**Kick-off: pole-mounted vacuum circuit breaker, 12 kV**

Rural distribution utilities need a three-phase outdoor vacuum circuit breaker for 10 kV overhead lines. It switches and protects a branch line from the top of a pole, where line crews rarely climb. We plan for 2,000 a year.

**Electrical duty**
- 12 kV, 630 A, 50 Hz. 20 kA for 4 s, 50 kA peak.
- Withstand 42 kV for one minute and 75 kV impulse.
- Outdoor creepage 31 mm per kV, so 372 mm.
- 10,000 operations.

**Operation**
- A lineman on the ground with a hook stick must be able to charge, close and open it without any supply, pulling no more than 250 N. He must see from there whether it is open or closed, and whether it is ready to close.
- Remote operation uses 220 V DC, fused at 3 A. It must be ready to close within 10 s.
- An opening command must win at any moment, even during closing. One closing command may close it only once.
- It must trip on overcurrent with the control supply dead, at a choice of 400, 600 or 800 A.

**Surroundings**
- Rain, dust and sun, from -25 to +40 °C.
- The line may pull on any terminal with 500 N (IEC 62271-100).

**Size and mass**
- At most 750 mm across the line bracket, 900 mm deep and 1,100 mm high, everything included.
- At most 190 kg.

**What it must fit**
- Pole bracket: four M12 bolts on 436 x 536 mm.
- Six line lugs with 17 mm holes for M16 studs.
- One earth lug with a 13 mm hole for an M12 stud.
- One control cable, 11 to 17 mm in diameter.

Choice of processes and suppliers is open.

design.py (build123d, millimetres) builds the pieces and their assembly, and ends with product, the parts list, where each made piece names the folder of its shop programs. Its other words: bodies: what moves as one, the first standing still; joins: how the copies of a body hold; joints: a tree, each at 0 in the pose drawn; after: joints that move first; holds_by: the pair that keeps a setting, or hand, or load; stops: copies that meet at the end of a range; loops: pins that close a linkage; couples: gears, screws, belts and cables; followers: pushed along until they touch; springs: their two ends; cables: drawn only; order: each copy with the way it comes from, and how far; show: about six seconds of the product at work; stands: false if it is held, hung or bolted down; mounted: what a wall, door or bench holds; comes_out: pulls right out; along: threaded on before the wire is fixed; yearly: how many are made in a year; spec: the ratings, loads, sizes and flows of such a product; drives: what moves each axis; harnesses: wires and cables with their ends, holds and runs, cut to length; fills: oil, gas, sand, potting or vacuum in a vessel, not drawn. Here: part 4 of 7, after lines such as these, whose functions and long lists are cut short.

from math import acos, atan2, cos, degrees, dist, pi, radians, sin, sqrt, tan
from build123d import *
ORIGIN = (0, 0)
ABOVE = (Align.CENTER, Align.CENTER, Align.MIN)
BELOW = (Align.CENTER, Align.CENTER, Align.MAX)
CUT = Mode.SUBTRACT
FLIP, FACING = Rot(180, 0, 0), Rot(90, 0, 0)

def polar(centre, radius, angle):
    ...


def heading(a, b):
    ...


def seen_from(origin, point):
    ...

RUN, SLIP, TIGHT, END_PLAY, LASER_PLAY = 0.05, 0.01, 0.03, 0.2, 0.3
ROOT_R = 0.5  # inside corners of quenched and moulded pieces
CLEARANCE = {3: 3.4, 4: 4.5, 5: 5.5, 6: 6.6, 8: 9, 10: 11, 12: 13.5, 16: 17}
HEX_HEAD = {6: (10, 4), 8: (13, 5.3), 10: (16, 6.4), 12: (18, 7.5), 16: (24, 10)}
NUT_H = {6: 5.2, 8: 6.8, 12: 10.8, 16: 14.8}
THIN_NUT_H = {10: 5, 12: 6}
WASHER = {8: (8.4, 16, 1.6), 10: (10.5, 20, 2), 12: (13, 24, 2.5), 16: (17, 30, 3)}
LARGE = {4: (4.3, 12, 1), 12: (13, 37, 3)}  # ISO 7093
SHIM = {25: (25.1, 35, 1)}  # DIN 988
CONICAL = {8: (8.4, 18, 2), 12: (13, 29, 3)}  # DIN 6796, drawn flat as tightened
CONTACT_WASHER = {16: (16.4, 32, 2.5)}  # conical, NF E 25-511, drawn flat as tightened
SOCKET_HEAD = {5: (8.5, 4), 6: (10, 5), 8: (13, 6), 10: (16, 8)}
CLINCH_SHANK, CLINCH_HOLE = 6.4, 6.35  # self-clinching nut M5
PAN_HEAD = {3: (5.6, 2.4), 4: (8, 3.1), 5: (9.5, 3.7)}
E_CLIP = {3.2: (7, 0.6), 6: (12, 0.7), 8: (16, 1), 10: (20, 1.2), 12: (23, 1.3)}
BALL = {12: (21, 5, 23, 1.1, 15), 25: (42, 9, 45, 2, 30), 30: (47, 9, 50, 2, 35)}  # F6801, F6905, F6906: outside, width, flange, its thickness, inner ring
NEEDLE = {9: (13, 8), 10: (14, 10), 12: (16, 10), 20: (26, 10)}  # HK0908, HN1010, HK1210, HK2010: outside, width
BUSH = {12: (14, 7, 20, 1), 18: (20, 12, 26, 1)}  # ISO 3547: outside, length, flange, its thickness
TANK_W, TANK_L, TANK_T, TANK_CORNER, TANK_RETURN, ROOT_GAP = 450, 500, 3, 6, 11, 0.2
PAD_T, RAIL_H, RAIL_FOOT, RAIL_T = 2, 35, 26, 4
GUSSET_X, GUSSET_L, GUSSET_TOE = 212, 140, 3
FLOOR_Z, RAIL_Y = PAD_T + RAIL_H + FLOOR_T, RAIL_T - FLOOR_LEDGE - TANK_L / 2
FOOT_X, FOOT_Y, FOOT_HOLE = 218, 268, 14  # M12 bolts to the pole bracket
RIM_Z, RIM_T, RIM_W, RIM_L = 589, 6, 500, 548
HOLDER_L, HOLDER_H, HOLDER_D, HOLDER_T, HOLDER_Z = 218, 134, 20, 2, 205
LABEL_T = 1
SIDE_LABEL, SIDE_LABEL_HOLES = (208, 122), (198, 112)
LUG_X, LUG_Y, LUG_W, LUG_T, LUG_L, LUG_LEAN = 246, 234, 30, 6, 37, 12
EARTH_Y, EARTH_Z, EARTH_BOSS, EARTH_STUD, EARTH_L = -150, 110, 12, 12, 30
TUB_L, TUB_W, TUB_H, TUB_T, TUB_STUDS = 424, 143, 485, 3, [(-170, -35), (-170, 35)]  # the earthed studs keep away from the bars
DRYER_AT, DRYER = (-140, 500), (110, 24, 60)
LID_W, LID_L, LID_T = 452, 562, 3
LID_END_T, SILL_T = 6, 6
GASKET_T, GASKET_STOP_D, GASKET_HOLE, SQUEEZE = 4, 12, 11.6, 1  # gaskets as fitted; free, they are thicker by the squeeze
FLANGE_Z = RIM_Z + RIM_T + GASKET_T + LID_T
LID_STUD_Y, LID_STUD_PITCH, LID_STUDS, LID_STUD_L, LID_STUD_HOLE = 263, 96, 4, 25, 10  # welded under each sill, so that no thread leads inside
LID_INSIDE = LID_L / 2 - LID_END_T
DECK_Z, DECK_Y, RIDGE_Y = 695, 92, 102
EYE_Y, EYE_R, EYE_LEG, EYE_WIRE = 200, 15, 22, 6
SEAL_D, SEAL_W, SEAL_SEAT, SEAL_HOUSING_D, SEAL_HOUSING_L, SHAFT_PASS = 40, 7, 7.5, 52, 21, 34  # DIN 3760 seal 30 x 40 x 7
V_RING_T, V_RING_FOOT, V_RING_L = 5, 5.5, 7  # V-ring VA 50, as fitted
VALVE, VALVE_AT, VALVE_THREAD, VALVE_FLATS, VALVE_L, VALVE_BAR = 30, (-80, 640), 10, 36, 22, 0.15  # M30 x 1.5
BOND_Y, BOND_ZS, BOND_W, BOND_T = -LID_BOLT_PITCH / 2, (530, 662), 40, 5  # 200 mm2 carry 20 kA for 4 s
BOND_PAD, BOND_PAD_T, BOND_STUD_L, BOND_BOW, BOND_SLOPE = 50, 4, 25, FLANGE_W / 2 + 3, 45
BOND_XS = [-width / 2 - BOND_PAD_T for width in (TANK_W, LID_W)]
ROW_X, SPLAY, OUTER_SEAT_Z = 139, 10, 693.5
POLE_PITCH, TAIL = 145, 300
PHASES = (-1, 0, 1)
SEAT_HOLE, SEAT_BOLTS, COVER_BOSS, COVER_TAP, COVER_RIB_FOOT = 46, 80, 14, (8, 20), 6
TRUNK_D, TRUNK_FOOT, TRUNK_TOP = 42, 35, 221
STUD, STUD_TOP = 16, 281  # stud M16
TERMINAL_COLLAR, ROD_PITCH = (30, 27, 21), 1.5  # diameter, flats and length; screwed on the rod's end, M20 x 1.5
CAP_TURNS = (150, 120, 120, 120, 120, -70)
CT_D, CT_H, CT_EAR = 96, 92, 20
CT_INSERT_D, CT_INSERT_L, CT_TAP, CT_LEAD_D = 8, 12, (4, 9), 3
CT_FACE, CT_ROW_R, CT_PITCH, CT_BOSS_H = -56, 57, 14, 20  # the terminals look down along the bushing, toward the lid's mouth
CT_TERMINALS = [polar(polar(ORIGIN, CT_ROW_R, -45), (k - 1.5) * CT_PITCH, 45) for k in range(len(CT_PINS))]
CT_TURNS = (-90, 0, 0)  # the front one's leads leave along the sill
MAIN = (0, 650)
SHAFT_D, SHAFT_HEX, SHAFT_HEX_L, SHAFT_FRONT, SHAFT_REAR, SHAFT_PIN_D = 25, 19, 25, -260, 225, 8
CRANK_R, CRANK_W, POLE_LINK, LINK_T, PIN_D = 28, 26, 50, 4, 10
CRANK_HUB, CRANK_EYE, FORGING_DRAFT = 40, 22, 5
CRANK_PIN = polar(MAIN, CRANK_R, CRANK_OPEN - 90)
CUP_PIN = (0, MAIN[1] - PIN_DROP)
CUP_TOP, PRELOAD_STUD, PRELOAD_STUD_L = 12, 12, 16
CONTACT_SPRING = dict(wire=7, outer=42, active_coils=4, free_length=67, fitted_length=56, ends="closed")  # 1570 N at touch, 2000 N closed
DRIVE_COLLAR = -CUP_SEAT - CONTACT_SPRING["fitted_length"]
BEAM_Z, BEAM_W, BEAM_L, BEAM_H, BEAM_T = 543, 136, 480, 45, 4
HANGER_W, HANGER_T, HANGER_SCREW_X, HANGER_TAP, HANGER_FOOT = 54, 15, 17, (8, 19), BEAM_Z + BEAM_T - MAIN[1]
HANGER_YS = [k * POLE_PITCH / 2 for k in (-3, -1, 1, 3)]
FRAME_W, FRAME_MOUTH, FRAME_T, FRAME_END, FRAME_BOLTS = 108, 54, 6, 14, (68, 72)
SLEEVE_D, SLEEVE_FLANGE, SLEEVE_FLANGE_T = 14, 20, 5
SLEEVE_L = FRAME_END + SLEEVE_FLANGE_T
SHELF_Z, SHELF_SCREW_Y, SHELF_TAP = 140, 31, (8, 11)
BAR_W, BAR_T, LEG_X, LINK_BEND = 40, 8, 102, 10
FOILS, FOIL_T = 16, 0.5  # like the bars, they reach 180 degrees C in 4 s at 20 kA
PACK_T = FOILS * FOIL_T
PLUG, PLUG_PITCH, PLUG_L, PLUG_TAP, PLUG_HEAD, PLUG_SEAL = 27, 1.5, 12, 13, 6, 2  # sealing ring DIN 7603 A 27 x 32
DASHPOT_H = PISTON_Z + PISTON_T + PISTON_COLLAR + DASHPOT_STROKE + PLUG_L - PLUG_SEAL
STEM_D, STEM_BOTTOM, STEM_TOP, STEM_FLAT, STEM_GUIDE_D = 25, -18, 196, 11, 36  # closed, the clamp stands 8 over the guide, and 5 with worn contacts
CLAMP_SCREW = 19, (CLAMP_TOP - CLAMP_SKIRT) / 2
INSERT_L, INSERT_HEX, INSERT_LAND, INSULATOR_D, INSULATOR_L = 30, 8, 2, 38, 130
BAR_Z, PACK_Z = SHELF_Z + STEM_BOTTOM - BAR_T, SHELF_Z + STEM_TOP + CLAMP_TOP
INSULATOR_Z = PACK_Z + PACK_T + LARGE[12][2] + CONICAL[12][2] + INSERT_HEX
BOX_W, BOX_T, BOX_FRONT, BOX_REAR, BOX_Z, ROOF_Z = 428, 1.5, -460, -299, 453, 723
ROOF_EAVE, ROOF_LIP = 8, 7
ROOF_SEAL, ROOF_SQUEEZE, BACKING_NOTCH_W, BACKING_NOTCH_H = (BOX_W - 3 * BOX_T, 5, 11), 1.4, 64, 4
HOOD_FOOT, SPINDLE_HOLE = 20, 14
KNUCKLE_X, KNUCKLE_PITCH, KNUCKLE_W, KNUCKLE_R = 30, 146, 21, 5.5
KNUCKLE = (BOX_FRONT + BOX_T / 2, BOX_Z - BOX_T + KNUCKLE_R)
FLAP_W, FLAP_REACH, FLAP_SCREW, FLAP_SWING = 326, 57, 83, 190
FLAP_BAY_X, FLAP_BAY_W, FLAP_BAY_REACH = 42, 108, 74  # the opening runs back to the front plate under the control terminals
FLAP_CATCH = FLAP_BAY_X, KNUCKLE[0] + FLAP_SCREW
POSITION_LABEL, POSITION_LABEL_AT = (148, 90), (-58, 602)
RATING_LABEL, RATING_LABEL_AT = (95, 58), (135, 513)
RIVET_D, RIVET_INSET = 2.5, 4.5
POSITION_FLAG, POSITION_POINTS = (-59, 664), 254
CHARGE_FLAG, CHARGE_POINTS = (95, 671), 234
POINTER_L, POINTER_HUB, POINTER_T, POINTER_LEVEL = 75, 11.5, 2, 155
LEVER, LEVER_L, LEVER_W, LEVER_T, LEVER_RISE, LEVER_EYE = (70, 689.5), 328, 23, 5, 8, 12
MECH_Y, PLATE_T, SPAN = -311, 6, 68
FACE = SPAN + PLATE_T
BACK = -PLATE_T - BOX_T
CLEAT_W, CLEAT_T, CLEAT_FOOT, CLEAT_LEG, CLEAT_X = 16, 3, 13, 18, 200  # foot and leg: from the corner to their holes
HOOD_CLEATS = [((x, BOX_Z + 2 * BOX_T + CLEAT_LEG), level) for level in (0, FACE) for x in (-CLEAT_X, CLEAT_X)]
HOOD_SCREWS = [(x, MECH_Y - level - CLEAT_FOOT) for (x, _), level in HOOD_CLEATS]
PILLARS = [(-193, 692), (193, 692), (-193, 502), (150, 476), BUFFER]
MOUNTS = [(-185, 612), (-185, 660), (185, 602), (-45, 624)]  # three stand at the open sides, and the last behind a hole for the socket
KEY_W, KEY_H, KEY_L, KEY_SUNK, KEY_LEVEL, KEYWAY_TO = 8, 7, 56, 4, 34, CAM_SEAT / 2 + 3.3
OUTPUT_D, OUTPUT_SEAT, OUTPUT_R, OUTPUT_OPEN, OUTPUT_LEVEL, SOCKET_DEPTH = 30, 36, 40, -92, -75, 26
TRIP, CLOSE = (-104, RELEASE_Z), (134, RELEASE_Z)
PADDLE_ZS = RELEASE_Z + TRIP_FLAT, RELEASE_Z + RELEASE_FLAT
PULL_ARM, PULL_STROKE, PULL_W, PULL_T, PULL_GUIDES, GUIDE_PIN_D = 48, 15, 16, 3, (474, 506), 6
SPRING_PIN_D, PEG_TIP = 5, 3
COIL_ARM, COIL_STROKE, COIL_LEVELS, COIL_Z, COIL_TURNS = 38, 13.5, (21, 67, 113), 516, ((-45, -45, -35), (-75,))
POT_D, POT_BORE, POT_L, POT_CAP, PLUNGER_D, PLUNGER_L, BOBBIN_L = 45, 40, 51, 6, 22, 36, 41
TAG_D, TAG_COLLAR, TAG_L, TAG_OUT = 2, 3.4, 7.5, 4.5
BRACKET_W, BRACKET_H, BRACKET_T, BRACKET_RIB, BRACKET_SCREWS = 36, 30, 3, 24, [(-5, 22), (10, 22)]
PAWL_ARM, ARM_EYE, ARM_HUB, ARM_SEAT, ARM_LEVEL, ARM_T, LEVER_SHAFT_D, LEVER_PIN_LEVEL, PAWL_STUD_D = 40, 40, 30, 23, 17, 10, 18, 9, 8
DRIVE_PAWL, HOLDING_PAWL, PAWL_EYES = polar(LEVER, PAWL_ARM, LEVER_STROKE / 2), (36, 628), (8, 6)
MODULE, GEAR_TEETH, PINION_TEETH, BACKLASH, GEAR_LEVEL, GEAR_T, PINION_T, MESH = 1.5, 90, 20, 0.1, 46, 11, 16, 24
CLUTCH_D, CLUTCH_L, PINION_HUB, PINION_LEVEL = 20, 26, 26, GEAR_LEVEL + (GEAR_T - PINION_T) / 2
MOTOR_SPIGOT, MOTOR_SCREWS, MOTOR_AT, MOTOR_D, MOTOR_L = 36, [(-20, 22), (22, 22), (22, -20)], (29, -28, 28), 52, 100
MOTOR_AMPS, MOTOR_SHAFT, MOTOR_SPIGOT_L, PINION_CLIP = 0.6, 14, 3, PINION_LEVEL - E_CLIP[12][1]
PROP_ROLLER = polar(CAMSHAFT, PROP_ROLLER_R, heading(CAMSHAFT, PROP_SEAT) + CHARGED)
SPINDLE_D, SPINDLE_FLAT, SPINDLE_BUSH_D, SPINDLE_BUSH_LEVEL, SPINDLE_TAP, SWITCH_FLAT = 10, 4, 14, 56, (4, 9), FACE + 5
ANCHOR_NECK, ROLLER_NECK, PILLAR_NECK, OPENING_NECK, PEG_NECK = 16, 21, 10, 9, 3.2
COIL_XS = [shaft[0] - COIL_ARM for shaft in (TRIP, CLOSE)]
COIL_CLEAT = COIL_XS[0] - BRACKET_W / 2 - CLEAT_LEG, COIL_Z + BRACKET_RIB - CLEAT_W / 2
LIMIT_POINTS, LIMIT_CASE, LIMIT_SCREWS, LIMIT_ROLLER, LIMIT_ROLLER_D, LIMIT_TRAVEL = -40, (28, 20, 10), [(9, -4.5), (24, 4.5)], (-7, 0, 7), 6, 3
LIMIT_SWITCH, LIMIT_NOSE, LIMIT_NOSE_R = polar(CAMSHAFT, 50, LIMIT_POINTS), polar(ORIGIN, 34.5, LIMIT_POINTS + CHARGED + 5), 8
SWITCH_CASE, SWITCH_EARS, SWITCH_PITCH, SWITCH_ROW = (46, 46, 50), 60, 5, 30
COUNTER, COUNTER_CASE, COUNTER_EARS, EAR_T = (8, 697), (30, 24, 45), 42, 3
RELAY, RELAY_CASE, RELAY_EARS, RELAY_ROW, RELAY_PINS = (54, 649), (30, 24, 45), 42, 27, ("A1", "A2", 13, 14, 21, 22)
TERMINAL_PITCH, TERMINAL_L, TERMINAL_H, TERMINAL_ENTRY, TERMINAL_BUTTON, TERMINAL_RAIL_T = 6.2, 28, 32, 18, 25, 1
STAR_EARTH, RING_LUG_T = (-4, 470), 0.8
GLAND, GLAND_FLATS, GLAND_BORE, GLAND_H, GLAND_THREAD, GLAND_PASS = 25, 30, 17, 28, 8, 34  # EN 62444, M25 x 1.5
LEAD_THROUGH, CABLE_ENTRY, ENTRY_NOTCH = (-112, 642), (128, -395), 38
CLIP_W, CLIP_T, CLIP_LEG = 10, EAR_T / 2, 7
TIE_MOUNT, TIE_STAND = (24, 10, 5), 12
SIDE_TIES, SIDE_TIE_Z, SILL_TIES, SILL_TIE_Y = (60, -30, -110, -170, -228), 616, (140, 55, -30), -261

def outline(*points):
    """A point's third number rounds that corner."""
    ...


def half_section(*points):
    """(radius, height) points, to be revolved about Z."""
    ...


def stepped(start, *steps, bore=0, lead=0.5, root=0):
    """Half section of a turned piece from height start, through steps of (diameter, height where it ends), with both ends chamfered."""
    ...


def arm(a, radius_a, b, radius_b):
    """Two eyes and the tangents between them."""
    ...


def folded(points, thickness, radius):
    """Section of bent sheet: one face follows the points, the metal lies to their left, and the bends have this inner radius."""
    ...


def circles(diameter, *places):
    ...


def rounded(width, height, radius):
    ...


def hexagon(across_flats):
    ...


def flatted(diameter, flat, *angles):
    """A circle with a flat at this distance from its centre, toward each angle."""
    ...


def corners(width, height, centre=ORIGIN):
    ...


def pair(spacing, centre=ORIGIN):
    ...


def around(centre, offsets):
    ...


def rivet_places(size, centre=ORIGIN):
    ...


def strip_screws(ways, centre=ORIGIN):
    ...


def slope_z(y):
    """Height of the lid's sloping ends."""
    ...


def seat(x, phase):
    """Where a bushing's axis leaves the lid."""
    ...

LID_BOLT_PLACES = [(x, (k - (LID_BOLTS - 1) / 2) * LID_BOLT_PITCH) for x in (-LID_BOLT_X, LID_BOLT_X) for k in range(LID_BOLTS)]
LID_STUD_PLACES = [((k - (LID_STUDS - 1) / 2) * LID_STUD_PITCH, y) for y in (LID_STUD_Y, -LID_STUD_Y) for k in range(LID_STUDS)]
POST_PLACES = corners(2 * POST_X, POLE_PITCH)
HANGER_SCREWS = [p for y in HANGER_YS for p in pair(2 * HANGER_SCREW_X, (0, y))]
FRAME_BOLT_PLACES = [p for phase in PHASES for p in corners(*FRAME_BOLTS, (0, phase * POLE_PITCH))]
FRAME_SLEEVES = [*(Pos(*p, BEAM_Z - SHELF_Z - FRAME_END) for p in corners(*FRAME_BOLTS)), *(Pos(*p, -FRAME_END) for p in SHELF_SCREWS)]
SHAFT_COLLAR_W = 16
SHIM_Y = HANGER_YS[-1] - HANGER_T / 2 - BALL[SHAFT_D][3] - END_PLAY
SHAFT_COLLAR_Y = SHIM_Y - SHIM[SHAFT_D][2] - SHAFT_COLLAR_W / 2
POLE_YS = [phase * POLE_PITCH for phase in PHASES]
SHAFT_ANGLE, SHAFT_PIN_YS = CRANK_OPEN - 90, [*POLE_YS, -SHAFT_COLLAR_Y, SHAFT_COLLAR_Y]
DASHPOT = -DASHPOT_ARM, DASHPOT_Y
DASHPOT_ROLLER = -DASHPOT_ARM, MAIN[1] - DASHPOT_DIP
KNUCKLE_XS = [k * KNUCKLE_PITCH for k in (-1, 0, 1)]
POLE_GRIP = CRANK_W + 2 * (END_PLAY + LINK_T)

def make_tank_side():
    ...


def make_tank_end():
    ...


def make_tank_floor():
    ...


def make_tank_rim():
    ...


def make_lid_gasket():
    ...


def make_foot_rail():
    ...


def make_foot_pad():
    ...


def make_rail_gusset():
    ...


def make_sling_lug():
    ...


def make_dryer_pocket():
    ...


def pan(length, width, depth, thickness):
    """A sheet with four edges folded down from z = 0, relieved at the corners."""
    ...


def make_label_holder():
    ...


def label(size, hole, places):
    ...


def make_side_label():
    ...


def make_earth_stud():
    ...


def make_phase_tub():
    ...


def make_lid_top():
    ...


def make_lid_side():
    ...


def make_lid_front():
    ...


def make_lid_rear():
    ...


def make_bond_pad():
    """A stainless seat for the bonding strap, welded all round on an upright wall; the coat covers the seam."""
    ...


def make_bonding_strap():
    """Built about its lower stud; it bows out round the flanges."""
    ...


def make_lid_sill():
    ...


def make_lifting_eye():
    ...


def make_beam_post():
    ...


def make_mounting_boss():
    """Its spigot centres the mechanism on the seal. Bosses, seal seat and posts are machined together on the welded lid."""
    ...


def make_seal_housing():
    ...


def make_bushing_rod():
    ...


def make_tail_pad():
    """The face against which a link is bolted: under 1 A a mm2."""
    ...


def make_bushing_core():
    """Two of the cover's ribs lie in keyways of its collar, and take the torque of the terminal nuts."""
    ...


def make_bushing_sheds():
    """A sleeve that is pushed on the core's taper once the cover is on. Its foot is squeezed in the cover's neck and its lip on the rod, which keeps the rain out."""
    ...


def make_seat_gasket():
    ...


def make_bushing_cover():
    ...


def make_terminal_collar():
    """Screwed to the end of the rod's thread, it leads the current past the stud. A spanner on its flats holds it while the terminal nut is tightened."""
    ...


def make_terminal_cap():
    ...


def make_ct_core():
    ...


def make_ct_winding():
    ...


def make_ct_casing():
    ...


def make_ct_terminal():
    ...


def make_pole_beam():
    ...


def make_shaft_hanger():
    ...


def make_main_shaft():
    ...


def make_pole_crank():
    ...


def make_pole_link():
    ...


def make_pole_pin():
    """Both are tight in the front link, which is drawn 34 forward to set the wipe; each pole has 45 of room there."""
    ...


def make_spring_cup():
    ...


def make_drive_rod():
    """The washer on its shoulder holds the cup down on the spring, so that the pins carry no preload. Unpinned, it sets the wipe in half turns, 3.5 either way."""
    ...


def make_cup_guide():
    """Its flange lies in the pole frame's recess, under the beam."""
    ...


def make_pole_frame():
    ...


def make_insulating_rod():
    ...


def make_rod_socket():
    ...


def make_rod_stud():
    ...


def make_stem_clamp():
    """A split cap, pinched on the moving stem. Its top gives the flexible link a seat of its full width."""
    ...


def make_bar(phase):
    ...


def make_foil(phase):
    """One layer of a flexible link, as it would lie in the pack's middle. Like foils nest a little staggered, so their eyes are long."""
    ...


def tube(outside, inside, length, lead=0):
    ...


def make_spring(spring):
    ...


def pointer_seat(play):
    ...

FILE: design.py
def make_box_hood():
    """Front and sides, built about the middle of the front's lower edge."""
    half, depth, height = BOX_W / 2, BOX_REAR - BOX_FRONT, ROOF_Z - BOX_T - BOX_Z
    with BuildPart() as hood:
        extrude(Pos(0, 0, 3 * BOX_T) * folded([(-half, depth), (-half, 0), (half, 0), (half, depth)], BOX_T, BOX_T), height - 3 * BOX_T)
        with Locations((0, 0, 0.5)):
            Box(BOX_W - 4 * BOX_T, BOX_T, 3 * BOX_T, align=(Align.CENTER, Align.MIN, Align.MIN))
        for points in ([(half - HOOD_FOOT, BOX_T), (half, BOX_T), (half, 10)], [(-half, 10), (-half, BOX_T), (HOOD_FOOT - half, BOX_T)]):  # feet between floor and cleats
            extrude(Plane.XZ.offset(-3 * BOX_T) * folded(points, BOX_T, BOX_T), 9 * BOX_T - depth)
        extrude(Plane.YZ * outline((depth - 8, 0), (depth, 0), (depth, 20)), half, both=True, mode=CUT)
        extrude(circles(CLEARANCE[5], *((x, y - BOX_FRONT) for x, y in HOOD_SCREWS)), 2 * BOX_T, mode=CUT)
        with BuildSketch(Plane.XZ):
            with Locations((0, -BOX_Z)):
                add(circles(SPINDLE_HOLE, POSITION_FLAG, CHARGE_FLAG))
                add(circles(RIVET_D + 0.1, *rivet_places(POSITION_LABEL, POSITION_LABEL_AT), *rivet_places(RATING_LABEL, RATING_LABEL_AT)))
                with Locations(*((KNUCKLE_X + x, KNUCKLE[1] + KNUCKLE_R - BOX_T / 2) for x in KNUCKLE_XS)):
                    Rectangle(KNUCKLE_W + 0.6, BOX_T + 0.6)
        extrude(amount=-BOX_T, mode=CUT)
    return hood.part


def make_box_roof():
    return pan(BOX_W + 2 * ROOF_EAVE, BOX_REAR - BOX_FRONT + 2 * ROOF_EAVE, ROOF_LIP, BOX_T)


def make_roof_seal():
    with BuildPart() as strip:  # under the roof; its backing presses it against the back wall
        Box(*ROOF_SEAL, align=(Align.CENTER, Align.MAX, Align.MAX))
    return strip.part


def make_seal_backing():
    """It is tacked under the roof, in front of the seal. Its notch passes the pawl arm as the hood slides on."""
    with BuildPart() as strip:
        length, _, height = ROOF_SEAL
        Box(length, height, BOX_T, align=(Align.CENTER, Align.MAX, Align.MIN))
        extrude(Pos((LEVER[0] + DRIVE_PAWL[0]) / 2, -height) * rounded(BACKING_NOTCH_W, 2 * BACKING_NOTCH_H, 3), BOX_T, mode=CUT)
    return strip.part


def make_service_flap():
    """Built about its hinge line."""
    with BuildPart() as flap:
        extrude(Pos(0, (FLAP_REACH + 4) / 2, -KNUCKLE_R) * rounded(FLAP_W, FLAP_REACH - 4, 3), BOX_T)
        catch, tongue = (FLAP_BAY_X - KNUCKLE_X, FLAP_SCREW), FLAP_SCREW + 8
        extrude(Pos(catch[0], (tongue + 4) / 2, -KNUCKLE_R) * rounded(FLAP_BAY_W + 8, tongue - 4, 3), BOX_T)
        with BuildSketch(*(Plane.YZ.offset(x) for x in KNUCKLE_XS)):
            Circle(KNUCKLE_R)
            Circle(KNUCKLE_R - BOX_T, mode=CUT)
            Rectangle(KNUCKLE_R, KNUCKLE_R, align=(Align.MIN, Align.MAX), mode=CUT)
            with Locations((0, -KNUCKLE_R)):
                Rectangle(KNUCKLE_R, BOX_T, align=Align.MIN)
        extrude(amount=KNUCKLE_W / 2, both=True)
        extrude(circles(CLEARANCE[5], catch), -KNUCKLE_R, mode=CUT)
        extrude(circles(ENTRY_NOTCH, seen_from((KNUCKLE_X, KNUCKLE[0]), CABLE_ENTRY)), -KNUCKLE_R, mode=CUT)  # clears the cable gland
    return flap.part


def make_position_label():
    return label(POSITION_LABEL, RIVET_D + 0.1, rivet_places(POSITION_LABEL))


def make_rating_label():
    return label(RATING_LABEL, RIVET_D + 0.1, rivet_places(RATING_LABEL))


def make_pointer():
    with BuildPart() as pointer:
        barb = POINTER_L - 13
        extrude(arm(ORIGIN, POINTER_HUB, (barb, 0), 3), POINTER_T)
        extrude(outline((barb, -6), (POINTER_L, -0.5), (POINTER_L, 0.5), (barb, 6)), POINTER_T)
        extrude(pointer_seat(RUN), POINTER_T, mode=CUT)
    return pointer.part


def make_charging_lever():
    with BuildPart() as lever:
        extrude(arm(ORIGIN, LEVER_W / 2, (LEVER_L, 0), LEVER_W / 2), LEVER_T)
        extrude(arm(ORIGIN, 18, (110, 0), LEVER_W / 2 - 1), LEVER_T)  # the deeper root
        extrude(circles(LEVER_SHAFT_D), LEVER_T, mode=CUT)
        extrude(circles(LEVER_EYE, (LEVER_L, 0)), LEVER_T, mode=CUT)
    return lever.part


def make_ring(wire, diameter):
    with BuildPart() as ring:
        Torus(diameter / 2, wire / 2)
    return ring.part


# ---- Bought parts

def hex_body(across_flats, height):
    with BuildPart() as body:
        r, edge = across_flats / 2, across_flats / 16
        extrude(hexagon(across_flats), height)
        revolve(half_section(ORIGIN, (0.97 * r, 0), (1.2 * r, edge), (1.2 * r, height - edge), (0.97 * r, height), (0, height)), Axis.Z, mode=Mode.INTERSECT)
    return body.part


def make_bolt(d, length):
    with BuildPart() as bolt:
        add(hex_body(*HEX_HEAD[d]))
        Cylinder(d / 2, length, align=BELOW)
    return bolt.part


def make_nut(d, height=None, across_flats=None):
    with BuildPart() as nut:
        add(hex_body(across_flats or HEX_HEAD[d][0], height or NUT_H[d]))
        Hole(d / 2)
    return nut.part


def make_washer(d, kind=WASHER):
    bore, outside, thickness = kind[d]
    return tube(outside, bore, thickness)


def make_socket_screw(d, length):
    with BuildPart() as screw:
        revolve(stepped(-length, (d, 0), (SOCKET_HEAD[d][0], d)), Axis.Z)
        extrude(Pos(0, 0, d) * hexagon(SOCKET_HEAD[d][1]), -0.55 * d, mode=CUT)
    return screw.part


def make_set_screw(d, length):
    with BuildPart() as screw:
        revolve(stepped(-length, (d, 0), lead=0.45), Axis.Z)
        extrude(hexagon(d / 2), -d / 2, mode=CUT)
    return screw.part


def make_pan_screw(d, length):
    with BuildPart() as screw:
        head, height = PAN_HEAD[round(d)]
        revolve(stepped(-length, (d, 0), (head, height), lead=0), Axis.Z)
        fillet(screw.edges().group_by(Axis.Z)[-1], 0.55 * height)
        with Locations((0, 0, height)):
            Box(d, d / 5, height, mode=CUT)
            Box(d / 5, d, height, mode=CUT)
    return screw.part


def make_clinch_nut():
    with BuildPart() as nut:
        revolve(stepped(-0.9, (CLINCH_SHANK, 0), (8.7, 2), bore=5, lead=0), Axis.Z)
    return nut.part


def make_rivet():
    with BuildPart() as rivet:
        grip = LABEL_T + BOX_T
        revolve(stepped(-grip - 1.5, (4.4, -grip), (RIVET_D, 0), (4.4, 1.5), lead=0), Axis.Z)
        ends = rivet.edges().group_by(Axis.Z)
        fillet(ends[0] + ends[-1], 1.4)
    return rivet.part


def make_dowel(d, length):
    with BuildPart() as dowel:
        revolve(stepped(0, (d, length), lead=d / 10), Axis.Z)
    return dowel.part


def make_spring_pin(length):
    """Built about the neck that takes the spring's hook."""
    with BuildPart() as pin:
        d = SPRING_PIN_D
        revolve(stepped(PEG_TIP - length, (d, -d / 4), (PEG_NECK, d / 4), (d, PEG_TIP), lead=0.3), Axis.Z)
    return pin.part


def make_e_clip(groove):
    with BuildPart() as clip:
        outside, thickness = E_CLIP[groove]
        add(tube(outside, groove, thickness))
        Box(outside, 0.85 * groove, thickness, align=(Align.MIN, Align.CENTER, Align.MIN), mode=CUT)
    return clip.part


def make_bush(bore):
    with BuildPart() as bush:
        outside, length, flange, thickness = BUSH[bore]
        revolve(stepped(thickness - length, (outside, 0), (flange, thickness), bore=bore, lead=0), Axis.Z)
    return bush.part


def make_outer_ring(bore):
    """With its balls and seals, which lie under the rings' faces."""
    with BuildPart() as ring:
        outside, width, flange, thickness, race = BALL[bore]
        revolve(stepped(thickness - width, (outside, 0), (flange, thickness), bore=outside - 3, lead=0.2), Axis.Z)
        revolve(stepped(thickness - width + 0.3, (outside - 3, thickness - 0.3), bore=race + RUN, lead=0), Axis.Z)
    return ring.part


def make_inner_ring(bore):
    with BuildPart() as ring:
        _, width, _, thickness, race = BALL[bore]
        revolve(stepped(thickness - width, (race, thickness), bore=bore, lead=0), Axis.Z)
        chamfer(ring.edges().filter_by(GeomType.CIRCLE).group_by(SortBy.RADIUS)[0], 0.3)
    return ring.part


def make_needle_bearing(bore):
    """Built about its middle."""
    with BuildPart() as cup:
        outside, width = NEEDLE[bore]
        revolve(stepped(-width / 2, (outside, width / 2), bore=bore + RUN, lead=0), Axis.Z)
    return cup.part


def make_frame_sleeve():
    """Cast into a pole frame: it takes a screw's preload, and the resin only the working load."""
    with BuildPart() as sleeve:
        revolve(stepped(-SLEEVE_FLANGE_T, (SLEEVE_FLANGE, 0), (SLEEVE_D, FRAME_END), bore=CLEARANCE[8], lead=0), Axis.Z)
    return sleeve.part


def make_shaft_collar():
    with BuildPart() as collar:
        revolve(stepped(-SHAFT_COLLAR_W / 2, (40, SHAFT_COLLAR_W / 2), bore=SHAFT_D), Axis.Z)
        extrude(Plane.XZ * circles(SHAFT_PIN_D), SHAFT_D, both=True, mode=CUT)
    return collar.part


def make_shaft_seal():
    """Grease lies between its main lip and its dust lip."""
    with BuildPart() as seal:
        r, lip = SEAL_D / 2 + 0.1, OUTPUT_D / 2 - 0.2
        revolve(half_section((r - 1.5, 0), (r, 0), (r, SEAL_W), (lip + 0.1, SEAL_W), (lip + 0.8, SEAL_W - 1.2), (lip + 0.8, 3.5), (lip, 2), (lip + 0.8, 0.8), (lip + 2, 0.8),
                             (lip + 2, SEAL_W - 1.5), (r - 1.5, SEAL_W - 1.5)), Axis.Z)
    return seal.part


def make_v_ring():
    """It grips the seal's housing, and its lip on the box's back wall keeps the weather from shaft and bearing."""
    with BuildPart() as ring:
        r, tip = SEAL_HOUSING_D / 2 - 0.3, V_RING_L + 0.3
        revolve(half_section((r, 0), (r + V_RING_T, 0), (r + V_RING_T, 3.5), (r + 1.5, 4.3), (r + V_RING_T + 1, tip - 1.3), (r + V_RING_T + 1, tip), (r + V_RING_T - 1, tip),
                             (r, V_RING_FOOT)), Axis.Z)
    return ring.part


def make_roll_pin(d, length):
    """ISO 8752, as it sits closed in its hole."""
    with BuildPart() as pin:
        revolve(stepped(0, (d, length), bore=0.62 * d, lead=d / 16), Axis.Z)
        Box(d, d / 20, length, align=(Align.MIN, Align.CENTER, Align.MIN), mode=CUT)
    return pin.part


def make_solder_tag():
    with BuildPart() as tag:
        revolve(stepped(TAG_OUT - TAG_L, (TAG_D, 0), (TAG_COLLAR, 0.8), (TAG_D, TAG_OUT - 0.8), (TAG_D + 1, TAG_OUT), lead=0.2), Axis.Z)
    return tag.part


def make_getter():
    with BuildPart() as strip:
        extrude(rounded(6, 20, 0.5), 0.5)
    return strip.part


def make_dryer():
    with BuildPart() as bag:
        width, depth, height = DRYER
        Box(width, depth + SQUEEZE, height, align=(Align.CENTER, Align.MAX, Align.MIN))
        fillet(bag.edges(), 8)
    return bag.part


def make_key():
    with BuildPart() as key:
        with BuildSketch(Plane.YZ):
            SlotOverall(KEY_L, KEY_W, rotation=90)
        extrude(amount=KEY_H)
        chamfer(key.faces().filter_by(Axis.X).edges(), ROOT_R)
    return key.part


def make_gland():
    with BuildPart() as gland:
        revolve(stepped(-GLAND_THREAD, (GLAND, 0), (GLAND - 0.8, 5.5), (GLAND_FLATS + 2, GLAND_H), lead=0), Axis.Z)
        fillet(gland.edges().group_by(Axis.Z)[-1], 3)
        extrude(hexagon(GLAND_FLATS), 3.5)
        Hole(GLAND_BORE / 2)
    return gland.part


def make_gland_plug():
    with BuildPart() as plug:
        revolve(stepped(-18, (GLAND_BORE, 0), (GLAND_BORE + 5, 2)), Axis.Z)
    return plug.part


def make_relief_valve():
    with BuildPart() as valve:
        revolve(stepped(-VALVE_THREAD, (VALVE, 0), (VALVE_FLATS - 2, VALVE_L), lead=1), Axis.Z)
        extrude(hexagon(VALVE_FLATS), 7)
        extrude(circles(VALVE - 10), -VALVE_THREAD, mode=CUT)
        with Locations(*(Rot(0, 0, angle) * Pos(VALVE_FLATS / 2, 0, VALVE_L - 9) * Rot(0, 90, 0) for angle in range(0, 360, 60))):
            Cylinder(3.5, 16, mode=CUT)
    return valve.part


def make_grommet(bore, hole, panel):
    with BuildPart() as grommet:
        revolve(stepped(-2, (hole + 2, 0), (hole, panel), (hole + 5, panel + 2), bore=bore, lead=1), Axis.Z)
    return grommet.part


def make_cable_clip(bore):
    """The wires run along x."""
    with BuildPart() as clip:
        eye, screw = (0, bore / 2 + CLIP_T), bore / 2 + CLIP_LEG
        Box(CLIP_W, screw + CLIP_W / 2, 2 * CLIP_T, align=(Align.CENTER, Align.MIN, Align.MIN))
        extrude(Plane.YZ * circles(bore + 2 * CLIP_T, eye), CLIP_W / 2, both=True)
        extrude(Plane.YZ * circles(bore, eye), CLIP_W / 2, both=True, mode=CUT)
        extrude(circles(CLEARANCE[4], (0, screw)), 2 * CLIP_T, mode=CUT)
    return clip.part


def make_tie_mount():
    with BuildPart() as mount:
        length, width, height = TIE_MOUNT
        half = [(length / 4, height - 1), (length / 4, 0), (length / 2, 0)]
        extrude(Plane.XZ * folded([*((-x, z) for x, z in reversed(half)), *half], 1, 0.5), width / 2, both=True)
    return mount.part


def make_motor_case():
    with BuildPart() as case:
        extrude(rounded(60, 60, 8), 46)
        extrude(circles(MOTOR_SPIGOT - 0.1), -MOTOR_SPIGOT_L)
        with Locations(Pos(MOTOR_AT) * FACING):
            Cylinder(MOTOR_D / 2, MOTOR_L, align=ABOVE)
            Cylinder(14, 54, align=BELOW)
        extrude(circles(MOTOR_SHAFT + 0.1), 30, both=True, mode=CUT)
        extrude(circles(6, *MOTOR_SCREWS), 12, mode=CUT)
    return case.part


def make_motor_shaft():
    with BuildPart() as shaft:
        revolve(stepped(PINION_CLIP - 3, (MOTOR_SHAFT, PINION_CLIP - 0.05), (12, PINION_LEVEL), (MOTOR_SHAFT, FACE + 29.9)), Axis.Z)  # DIN 6799 groove 12
    return shaft.part


def eared_case(width, height, depth, ears):
    with BuildPart() as case:
        extrude(rounded(width, height, 3), depth)
        extrude(rounded(ears + 10, 14, 3), EAR_T)
        extrude(circles(CLEARANCE[4], *pair(ears)), EAR_T, mode=CUT)
    return case.part


def make_switch_case(pins):
    with BuildPart() as case:
        add(eared_case(*SWITCH_CASE, SWITCH_EARS))
        extrude(circles(18), 5, mode=CUT)
        extrude(circles(16.1), SWITCH_CASE[2], mode=CUT)
        extrude(Pos(0, 0, 7.9) * circles(30.2), 38.2, mode=CUT)
        with Locations((SWITCH_CASE[0] / 2, 0, SWITCH_ROW)):
            with GridLocations(0, SWITCH_PITCH, 1, len(pins)):
                Box(4, 3.5, 4, mode=CUT)
    return case.part


def make_relay():
    with BuildPart() as case:
        add(eared_case(*RELAY_CASE, RELAY_EARS))
        with BuildSketch(Plane.YZ.offset(-RELAY_CASE[0] / 2)):
            with Locations((0, RELAY_ROW)):
                with GridLocations(0, SWITCH_PITCH, 1, len(RELAY_PINS)):
                    Rectangle(4, 3.5)
        extrude(amount=2, mode=CUT)
    return case.part


def switch_drum():
    return stepped(5.5, (16, 8), (30, 46), (16, SWITCH_CASE[2]))


def make_auxiliary_rotor():
    with BuildPart() as rotor:
        revolve(switch_drum(), Axis.Z)
        extrude(flatted(SPINDLE_D, SPINDLE_FLAT, 0), SWITCH_CASE[2], mode=CUT)
    return rotor.part


def make_tap_knob():
    with BuildPart() as knob:
        face = SWITCH_CASE[2]
        revolve(switch_drum(), Axis.Z)
        revolve(stepped(face, (12, face + 0.5), (28, face + 4), lead=0), Axis.Z)
        extrude(Pos(0, 0, face + 1) * arm((-12, 0), 5, (17, 0), 3), 16)
        fillet(knob.edges().group_by(Axis.Z)[-1], 1.5)
    return knob.part


def make_limit_case():
    with BuildPart() as case:
        length, width, depth = LIMIT_CASE
        extrude(Pos(length / 2, 0) * rounded(length, width, 1), depth)
        extrude(circles(3.2, *LIMIT_SCREWS), depth, mode=CUT)
        extrude(Plane.YZ * circles(4.1, LIMIT_ROLLER[1:]), 2 * LIMIT_TRAVEL, mode=CUT)
    return case.part


def make_limit_plunger():
    with BuildPart() as plunger:
        with Locations(LIMIT_ROLLER):
            Cylinder(LIMIT_ROLLER_D / 2, 5)
        extrude(Plane.YZ.offset(LIMIT_ROLLER[0]) * circles(4, LIMIT_ROLLER[1:]), LIMIT_TRAVEL - LIMIT_ROLLER[0])
    return plunger.part


def make_terminal_strip(ways):
    """Push-in terminals between two end stops, on a rail EN 60715 TH15. A core with a ferrule goes in without a tool, and the button beside its entry frees it."""
    with BuildPart() as strip:
        screws, half = strip_screws(ways), [(5.25, 0), (5.25, 4.5), (7.5, 4.5)]
        extrude(Plane.YZ * folded([*((-y, z) for y, z in reversed(half)), *half], TERMINAL_RAIL_T, 0.2), screws[1][0] + 5, both=True)
        extrude(circles(CLEARANCE[4], *screws), TERMINAL_RAIL_T, mode=CUT)
        with Locations((0, 0, 3)):
            Box((ways + 2) * TERMINAL_PITCH, TERMINAL_L - 4, TERMINAL_H - 10, align=ABOVE)
            with GridLocations(TERMINAL_PITCH, 0, ways, 1):
                Box(TERMINAL_PITCH - 0.2, TERMINAL_L, TERMINAL_H - 3, align=ABOVE)
        with Locations((0, 0, TERMINAL_ENTRY)):
            with GridLocations(TERMINAL_PITCH, TERMINAL_L, ways, 2):
                Box(4.5, 4, 5, mode=CUT)
        with Locations((0, 0, TERMINAL_BUTTON)):
            with GridLocations(TERMINAL_PITCH, TERMINAL_L, ways, 2):
                Box(3.5, 2, 3.5, mode=CUT)
    return strip.part


# ---- Places

BOTH_WAYS = [Rot(0, 0, 0), Rot(0, 0, 180)]


def up(height):
    return Pos(0, 0, height)


def along(place, y, angle=0):
    """A piece whose axis points to the front, at (x, z) and y."""
    return Pos(place[0], y, place[1]) * FACING * Rot(0, 0, angle)


def at(place, level, angle=0):
    return along(place, MECH_Y - level, angle)


def between(a, b, level):
    return at(a, level, heading(a, b))


def in_both_plates(*places):
    return [side for place in places for side in (at(place, 0), at(place, SPAN) * FLIP)]


def stretched(spring, a, b, level, neck=PEG_NECK):
    return between(a, b, level) * Pos(-(neck + spring["wire"]) / 2, 0, 0) * Rot(0, 90, 90)


def across(length):
    return Pos(0, length / 2, 0) * FACING


SEATS = [seat(x, phase) for x in (-ROW_X, ROW_X) for phase in PHASES]
CT_SEATS = [place * up(-LID_T) * Rot(0, 0, turn) for place, turn in zip(SEATS[3:], CT_TURNS)]
CT_POSTS = [Pos(*p, CT_FACE) * FLIP for p in CT_TERMINALS]
CT_EARS = [place * Pos(*p, -CT_EAR) * FLIP for place in CT_SEATS for p in corners(SEAT_BOLTS, SEAT_BOLTS)[:2]]
CAPS = [place * up(STUD_TOP) * Rot(0, 0, turn) for place, turn in zip(SEATS, CAP_TURNS)]
LUG_SEAT = TRUNK_TOP + TERMINAL_COLLAR[2]
TAIL_JOINTS = [place * up(-TAIL - (PACK_T if k < 3 else BAR_T)) * FLIP for k, place in enumerate(SEATS)]
LINK_JOINTS = [*TAIL_JOINTS, *(Pos(0, y, PACK_Z + PACK_T) for y in POLE_YS)]
COVER_SCREWS = [(k, p) for k in range(6) for p in corners(SEAT_BOLTS, SEAT_BOLTS)[0 if k < 3 else 2:]]
TUB_STUD_SEATS = [Pos(*p, FLOOR_Z) for y in POLE_YS for p in around((0, y), TUB_STUDS)]
RIM_STOPS = [Pos(*p, RIM_Z + RIM_T) for p in LID_BOLT_PLACES + LID_STUD_PLACES]
GASKET_STOPS = [*RIM_STOPS, *(place * Pos(*p) for place in SEATS for p in corners(SEAT_BOLTS, SEAT_BOLTS))]
BOTTLES = [Pos(0, y, SHELF_Z) for y in POLE_YS]
HANGERS = [along(MAIN, y) * Rot(0, 180 * (y < 0), 0) for y in HANGER_YS]
DASHPOT_SEAT = Pos(*DASHPOT, BEAM_Z + BEAM_T)
DASHPOT_CAP = DASHPOT_SEAT * up(DASHPOT_H + PLUG_SEAL) * Rot(0, 0, 30)
SHAFT_PINS = [along(MAIN, y, SHAFT_ANGLE) for y in SHAFT_PIN_YS]
ROLLER_STUDS = [at(PROP_ROLLER, GEAR_LEVEL + GEAR_T), along(DASHPOT_ROLLER, SHAFT_COLLAR_Y + SHAFT_COLLAR_W / 2) * FLIP]
CUPS = [Pos(0, y, CUP_PIN[1]) for y in POLE_YS]
INSULATORS = [Pos(0, y, INSULATOR_Z) for y in POLE_YS]
HOLDER = Pos(TANK_W / 2 + HOLDER_D, 0, HOLDER_Z) * Rot(0, 0, 90) * FACING
EARTH = Pos(-TANK_W / 2, EARTH_Y, EARTH_Z) * Rot(0, -90, 0)
DRYER_SEAT = Pos(DRYER_AT[0], TANK_L / 2 - TANK_T, DRYER_AT[1])
COILS = [Pos(x, MECH_Y - level, COIL_Z) * Rot(0, 0, turn) for x, turns in zip(COIL_XS, COIL_TURNS) for level, turn in zip(COIL_LEVELS, turns)]
TAG_BLOCKS = [place * Pos(POT_D / 2, 0, -POT_L / 2) * Rot(0, 90, 0) for place in COILS]
PADDLES = [Pos(shaft[0], MECH_Y, z) for shaft, z in zip((TRIP, CLOSE), PADDLE_ZS)]
PILLAR_ENDS = [at(p, level) * Rot(turn, 0, 0) for level, turn in ((BACK, 180), (FACE, 0)) for p in PILLARS]
PULL_LEVEL = SPAN - END_PLAY - PULL_T
LEVER_TIP = polar(LEVER, LEVER_L, LEVER_RISE)
TIE_MOUNTS = [*(Pos(LID_W / 2 - LID_T, y, SIDE_TIE_Z) * Rot(0, -90, 90) for y in SIDE_TIES), *(Pos(x, SILL_TIE_Y, FLANGE_Z - LID_T + SILL_T) for x in SILL_TIES)]
LID_GLAND, FLOOR_GLAND = along(LEAD_THROUGH, -LID_L / 2), Pos(*CABLE_ENTRY, BOX_Z) * FLIP
VALVE_SEAT = along(VALVE_AT, LID_L / 2) * FLIP
LID_BOLT_SEATS = [Pos(*p, FLANGE_Z) * Rot(0, 0, 30) for p in LID_BOLT_PLACES]
BOND_SEATS = [Pos(x, BOND_Y, z) * Rot(0, -90, 0) for x, z in zip(BOND_XS, BOND_ZS)]
LIMIT_SEAT = at(LIMIT_SWITCH, FACE, LIMIT_POINTS)
ROOF_SEAL_SEAT = Pos(0, MECH_Y + PLATE_T + ROOF_SQUEEZE, ROOF_Z - BOX_T)
CLEATS = [*(at(*place) for place in HOOD_CLEATS), at(COIL_CLEAT, FACE, 90)]
CLINCH_SEATS = [*(place * Pos(0, CLEAT_T - CLEAT_LEG, CLEAT_FOOT) * FACING * FLIP for place in CLEATS[:-1]), Pos(*FLAP_CATCH, BOX_Z + BOX_T),
                CLEATS[-1] * Pos(0, -CLEAT_LEG - BRACKET_T, CLEAT_FOOT) * FACING]


def foil_pack(phase):
    step = FOIL_T * Vector(1, phase * tan(radians(SPLAY / 2)), 1)
    return [Pos(0, phase * POLE_PITCH, PACK_Z + (PACK_T - FOIL_T) / 2) * Pos(step * (k - (FOILS - 1) / 2)) for k in range(FOILS)]


def hanging(ring, eye, level, drop, turn):
    return Pos(eye[0], MECH_Y - level, eye[1] - drop - ring[1] / 2) * Rot(0, 0, turn) * Rot(0, 90, 0)


def copies(piece, places):
    return [place * piece for place in places]


if __name__ == "__main__":
    assembly = Compound(children=[
        up(FLOOR_Z) * make_tank_floor(),  # Tank floor-1
        *copies(make_tank_side(), [way * Rot(0, 0, 90) * along((0, FLOOR_Z), -TANK_W / 2) for way in BOTH_WAYS]),  # Tank side
        *copies(make_tank_end(), [way * along((0, FLOOR_Z), -TANK_L / 2) for way in BOTH_WAYS]),  # Tank end
        up(RIM_Z) * make_tank_rim(),  # Tank rim-1
        *copies(make_foot_rail(), [way * Pos(0, RAIL_Y, PAD_T) for way in BOTH_WAYS]),  # Foot rail
        *copies(make_foot_pad(), [Pos(*p) for p in corners(2 * FOOT_X, 2 * FOOT_Y)]),  # Foot pad
        *copies(make_rail_gusset(), [way * Pos(x, RAIL_Y, PAD_T + RAIL_H) for way in BOTH_WAYS for x in (-GUSSET_X, GUSSET_X)]),  # Rail gusset

        *copies(make_sling_lug(), [way * Pos(LUG_X, y, RIM_Z) * Rot(0, LUG_LEAN, 0) for way in BOTH_WAYS for y in (-LUG_Y, LUG_Y)]),  # Sling lug
        DRYER_SEAT * make_dryer_pocket(),  # Dryer pocket-1
        DRYER_SEAT * make_dryer(),  # Dryer-1
        HOLDER * make_label_holder(),  # Label holder-1
        HOLDER * make_side_label(),  # Side label-1
        *copies(make_pan_screw(4.2, 9.5), [HOLDER * Pos(*p, LABEL_T) for p in corners(*SIDE_LABEL_HOLES)]),  # Label screw
        EARTH * make_earth_stud(),  # Earth stud-1
        *copies(make_washer(12), [EARTH * up(EARTH_BOSS + k * WASHER[12][2]) for k in range(2)]),  # Earth washer
        EARTH * up(EARTH_BOSS + 2 * WASHER[12][2]) * make_nut(12),  # Earth nut-1
        *copies(make_phase_tub(), [Pos(0, y, FLOOR_Z) for y in POLE_YS]),  # Phase tub
        *copies(make_dowel(8, 16), TUB_STUD_SEATS),  # Tub stud
        *copies(make_washer(8), [place * up(TUB_T) for place in TUB_STUD_SEATS]),  # Tub washer
        *copies(make_nut(8), [place * up(TUB_T + WASHER[8][2]) for place in TUB_STUD_SEATS]),  # Tub nut

        up(RIM_Z + RIM_T - SQUEEZE / 2) * make_lid_gasket(),  # Lid gasket-1
        *copies(tube(GASKET_STOP_D, WASHER[8][0], GASKET_T), GASKET_STOPS),  # Gasket stop
        up(DECK_Z) * make_lid_top(),  # Lid top-1
        *copies(make_lid_side(), [way * Pos(LID_W / 2, 0, FLANGE_Z) for way in BOTH_WAYS]),  # Lid side
        along((0, FLANGE_Z), -LID_INSIDE) * make_lid_front(),  # Lid front-1
        along((0, FLANGE_Z), LID_L / 2) * make_lid_rear(),  # Lid rear-1
        *copies(make_lid_sill(), [way * Pos(0, TANK_L / 2 - TANK_T, FLANGE_Z - LID_T) for way in BOTH_WAYS]),  # Lid sill
        *copies(make_lifting_eye(), [way * Pos(0, -EYE_Y, slope_z(EYE_Y)) * Rot(SPLAY, 0, 0) for way in BOTH_WAYS]),  # Lifting eye
        *copies(make_beam_post(), [Pos(*p, DECK_Z - LID_T) * FLIP for p in POST_PLACES]),  # Beam post
        *copies(make_mounting_boss(), [along(p, -LID_L / 2) for p in MOUNTS]),  # Mounting boss
        along(MAIN, -LID_L / 2) * make_seal_housing(),  # Seal housing-1
        along(MAIN, SEAL_SEAT - SEAL_HOUSING_L - LID_L / 2) * make_shaft_seal(),  # Shaft seal-1
        at(MAIN, BACK - V_RING_L) * make_v_ring(),  # Weather ring-1
        LID_GLAND * make_gland(),  # Lid gland-1
        VALVE_SEAT * tube(VALVE_FLATS, VALVE + 0.3, PLUG_SEAL),  # Valve seal-1
        VALVE_SEAT * up(PLUG_SEAL) * make_relief_valve(),  # Relief valve-1
        *copies(make_tie_mount(), TIE_MOUNTS),  # Tie mount
        *copies(make_bond_pad(), BOND_SEATS),  # Bond pad
        *copies(make_dowel(12, BOND_STUD_L), BOND_SEATS),  # Bond stud
        Pos(BOND_SEATS[0].position) * make_bonding_strap(),  # Bonding strap-1
        *copies(make_washer(12, CONICAL), [place * up(BOND_T) for place in BOND_SEATS]),  # Bond washer
        *copies(make_nut(12), [place * up(BOND_T + CONICAL[12][2]) for place in BOND_SEATS]),  # Bond nut
        *copies(make_bolt(8, 25), [place * up(WASHER[8][2]) for place in LID_BOLT_SEATS]),  # Lid bolt
        *copies(make_washer(8), LID_BOLT_SEATS),  # Lid washer
        *copies(make_nut(8), [Pos(*p, RIM_Z) * FLIP for p in LID_BOLT_PLACES]),  # Lid nut
        *copies(make_dowel(8, LID_STUD_L), [Pos(*p, FLANGE_Z - LID_T) * FLIP for p in LID_STUD_PLACES]),  # Sill stud
        *copies(make_washer(8), [Pos(*p, RIM_Z) * FLIP for p in LID_STUD_PLACES]),  # Sill washer
        *copies(make_nut(8), [Pos(*p, RIM_Z - WASHER[8][2]) * FLIP for p in LID_STUD_PLACES]),  # Sill nut

        *copies(make_bushing_rod(), SEATS),  # Bushing rod
        *copies(make_tail_pad(), SEATS),  # Tail pad
        *copies(make_bushing_core(), SEATS),  # Bushing core
        *copies(make_bushing_sheds(), SEATS),  # Bushing sheds
        *copies(make_seat_gasket(), [place * up(-SQUEEZE / 2) for place in SEATS]),  # Seat gasket
        *copies(make_bushing_cover(), [place * up(GASKET_T) for place in SEATS]),  # Bushing cover
        *copies(make_socket_screw(8, 25), [(SEATS[k] * up(-LID_T) if k < 3 else CT_SEATS[k - 3]) * Pos(*p) * FLIP for k, p in COVER_SCREWS]),  # Cover screw
        *copies(make_terminal_collar(), [place * up(TRUNK_TOP) for place in SEATS]),  # Terminal collar
        *copies(make_nut(STUD), [place * up(LUG_SEAT + WASHER[STUD][2] + CONTACT_WASHER[STUD][2]) for place in SEATS]),  # Terminal nut
        *copies(make_washer(STUD), [place * up(LUG_SEAT) for place in SEATS]),  # Terminal washer
        *copies(make_washer(STUD, CONTACT_WASHER), [place * up(LUG_SEAT + WASHER[STUD][2]) for place in SEATS]),  # Terminal spring washer
        *copies(make_terminal_cap(), CAPS[0::3]),  # Red cap
        *copies(make_terminal_cap(), CAPS[1::3]),  # Green cap
        *copies(make_terminal_cap(), CAPS[2::3]),  # Yellow cap
        *copies(make_washer(12, LARGE), LINK_JOINTS),  # Link washer
        *copies(make_washer(12, CONICAL), [place * up(LARGE[12][2]) for place in LINK_JOINTS]),  # Link spring washer
        *copies(make_bolt(12, 40), [place * up(LARGE[12][2] + CONICAL[12][2]) for place in TAIL_JOINTS]),  # Tail bolt
        *copies(make_ct_core(), CT_SEATS),  # CT core
        *copies(make_ct_winding(), CT_SEATS),  # CT winding
        *copies(make_ct_casing(), CT_SEATS),  # CT casing
        *copies(make_ct_terminal(), [place * post * up(-CT_INSERT_L) for place in CT_SEATS for post in CT_POSTS]),  # CT terminal
        *copies(make_pan_screw(4, 8), [place * post * up(RING_LUG_T) for place in CT_SEATS for post in CT_POSTS]),  # CT terminal screw
        *copies(make_washer(8), CT_EARS),  # CT washer
        *copies(make_socket_screw(8, 45), [place * up(WASHER[8][2]) for place in CT_EARS]),  # CT screw

        up(BEAM_Z) * make_pole_beam(),  # Pole beam-1
        *copies(make_bolt(10, 25), [Pos(*p, BEAM_Z) * FLIP for p in POST_PLACES]),  # Beam bolt
        *copies(make_shaft_hanger(), HANGERS),  # Shaft hanger
        *copies(make_socket_screw(8, 20), [Pos(*p, BEAM_Z) * FLIP for p in HANGER_SCREWS]),  # Hanger screw
        *copies(make_outer_ring(SHAFT_D), [place * up(HANGER_T / 2) for place in HANGERS]),  # Hanger bearing
        *copies(make_inner_ring(SHAFT_D), [place * up(HANGER_T / 2) for place in HANGERS]),  # Hanger bearing ring
        *copies(make_washer(SHAFT_D, SHIM), [way * along(MAIN, SHIM_Y) for way in BOTH_WAYS]),  # Shaft shim
        along(MAIN, 0, SHAFT_ANGLE) * make_main_shaft(),  # Main shaft-1
        *copies(make_pole_crank(), [along(MAIN, y, SHAFT_ANGLE) for y in POLE_YS]),  # Pole crank
        along(MAIN, -SHAFT_COLLAR_Y, SHAFT_ANGLE) * make_shaft_collar(),  # Shaft collar-1
        *copies(make_roll_pin(SHAFT_PIN_D, CRANK_HUB), [place * across(CRANK_HUB) for place in SHAFT_PINS]),  # Shaft pin
        *copies(make_pole_link(), [along(CRANK_PIN, y + side, heading(CRANK_PIN, CUP_PIN)) for side in (LINK_T - POLE_GRIP / 2, POLE_GRIP / 2) for y in POLE_YS]),  # Pole link
        *copies(make_pole_pin(), [along(p, y - POLE_GRIP / 2) * FLIP for p in (CRANK_PIN, CUP_PIN) for y in POLE_YS]),  # Pole pin
        *copies(make_e_clip(8), [along(p, y + POLE_GRIP / 2 + END_PLAY) * FLIP for p in (CRANK_PIN, CUP_PIN) for y in POLE_YS]),  # Pole clip
        *copies(make_spring_cup(), CUPS),  # Spring cup
        *copies(make_drive_rod(), CUPS),  # Drive rod
        *copies(make_washer(PRELOAD_STUD), [place * up(CUP_TOP) for place in CUPS]),  # Preload washer
        *copies(make_nut(PRELOAD_STUD), [place * up(CUP_TOP + WASHER[PRELOAD_STUD][2]) for place in CUPS]),  # Preload nut
        *copies(make_spring(CONTACT_SPRING), [place * up(DRIVE_COLLAR) for place in CUPS]),  # Contact spring
        *copies(make_cup_guide(), [Pos(0, y, BEAM_Z) for y in POLE_YS]),  # Cup guide
        *copies(make_pole_frame(), BOTTLES),  # Pole frame
        *copies(make_frame_sleeve(), [place * sleeve for place in BOTTLES for sleeve in FRAME_SLEEVES]),  # Frame sleeve
        *copies(make_bolt(8, 35), [Pos(*p, BEAM_Z + BEAM_T) for p in FRAME_BOLT_PLACES]),  # Frame bolt
        *copies(make_washer(8, CONICAL), [Pos(*p, BEAM_Z - SLEEVE_L) * FLIP for p in FRAME_BOLT_PLACES]),  # Frame washer
        *copies(make_nut(8), [Pos(*p, BEAM_Z - SLEEVE_L - CONICAL[8][2]) * FLIP for p in FRAME_BOLT_PLACES]),  # Frame nut
        *copies(make_insulating_rod(), INSULATORS),  # Insulating rod
        *copies(make_rod_stud(), INSULATORS),  # Rod stud
        *copies(make_rod_socket(), [place * up(INSULATOR_L) * FLIP for place in INSULATORS]),  # Rod socket
        *copies(make_nut(12, THIN_NUT_H[12]), [place * up(INSULATOR_L) for place in INSULATORS]),  # Rod lock nut
        *copies(make_stem_clamp(), [place * up(STEM_TOP) for place in BOTTLES]),  # Stem clamp
        *copies(make_socket_screw(8, 35), [place * up(STEM_TOP) * Pos(-BAR_W / 2, *CLAMP_SCREW) * Rot(0, -90, 0) for place in BOTTLES]),  # Clamp screw
        *copies(make_foil(-1), foil_pack(-1)),  # Front foil link
        *copies(make_foil(0), foil_pack(0)),  # Middle foil link
        *copies(make_foil(1), foil_pack(1)),  # Rear foil link
        BOTTLES[0] * up(STEM_BOTTOM - BAR_T) * make_bar(-1),  # Front bar-1
        BOTTLES[1] * up(STEM_BOTTOM - BAR_T) * make_bar(0),  # Middle bar-1
        BOTTLES[2] * up(STEM_BOTTOM - BAR_T) * make_bar(1),  # Rear bar-1
        *copies(make_washer(12, CONICAL), [place * up(STEM_BOTTOM - BAR_T) * FLIP for place in BOTTLES]),  # Bar washer
        *copies(make_bolt(12, 50), [place * up(STEM_BOTTOM - BAR_T - CONICAL[12][2]) * FLIP for place in BOTTLES]),  # Bar bolt
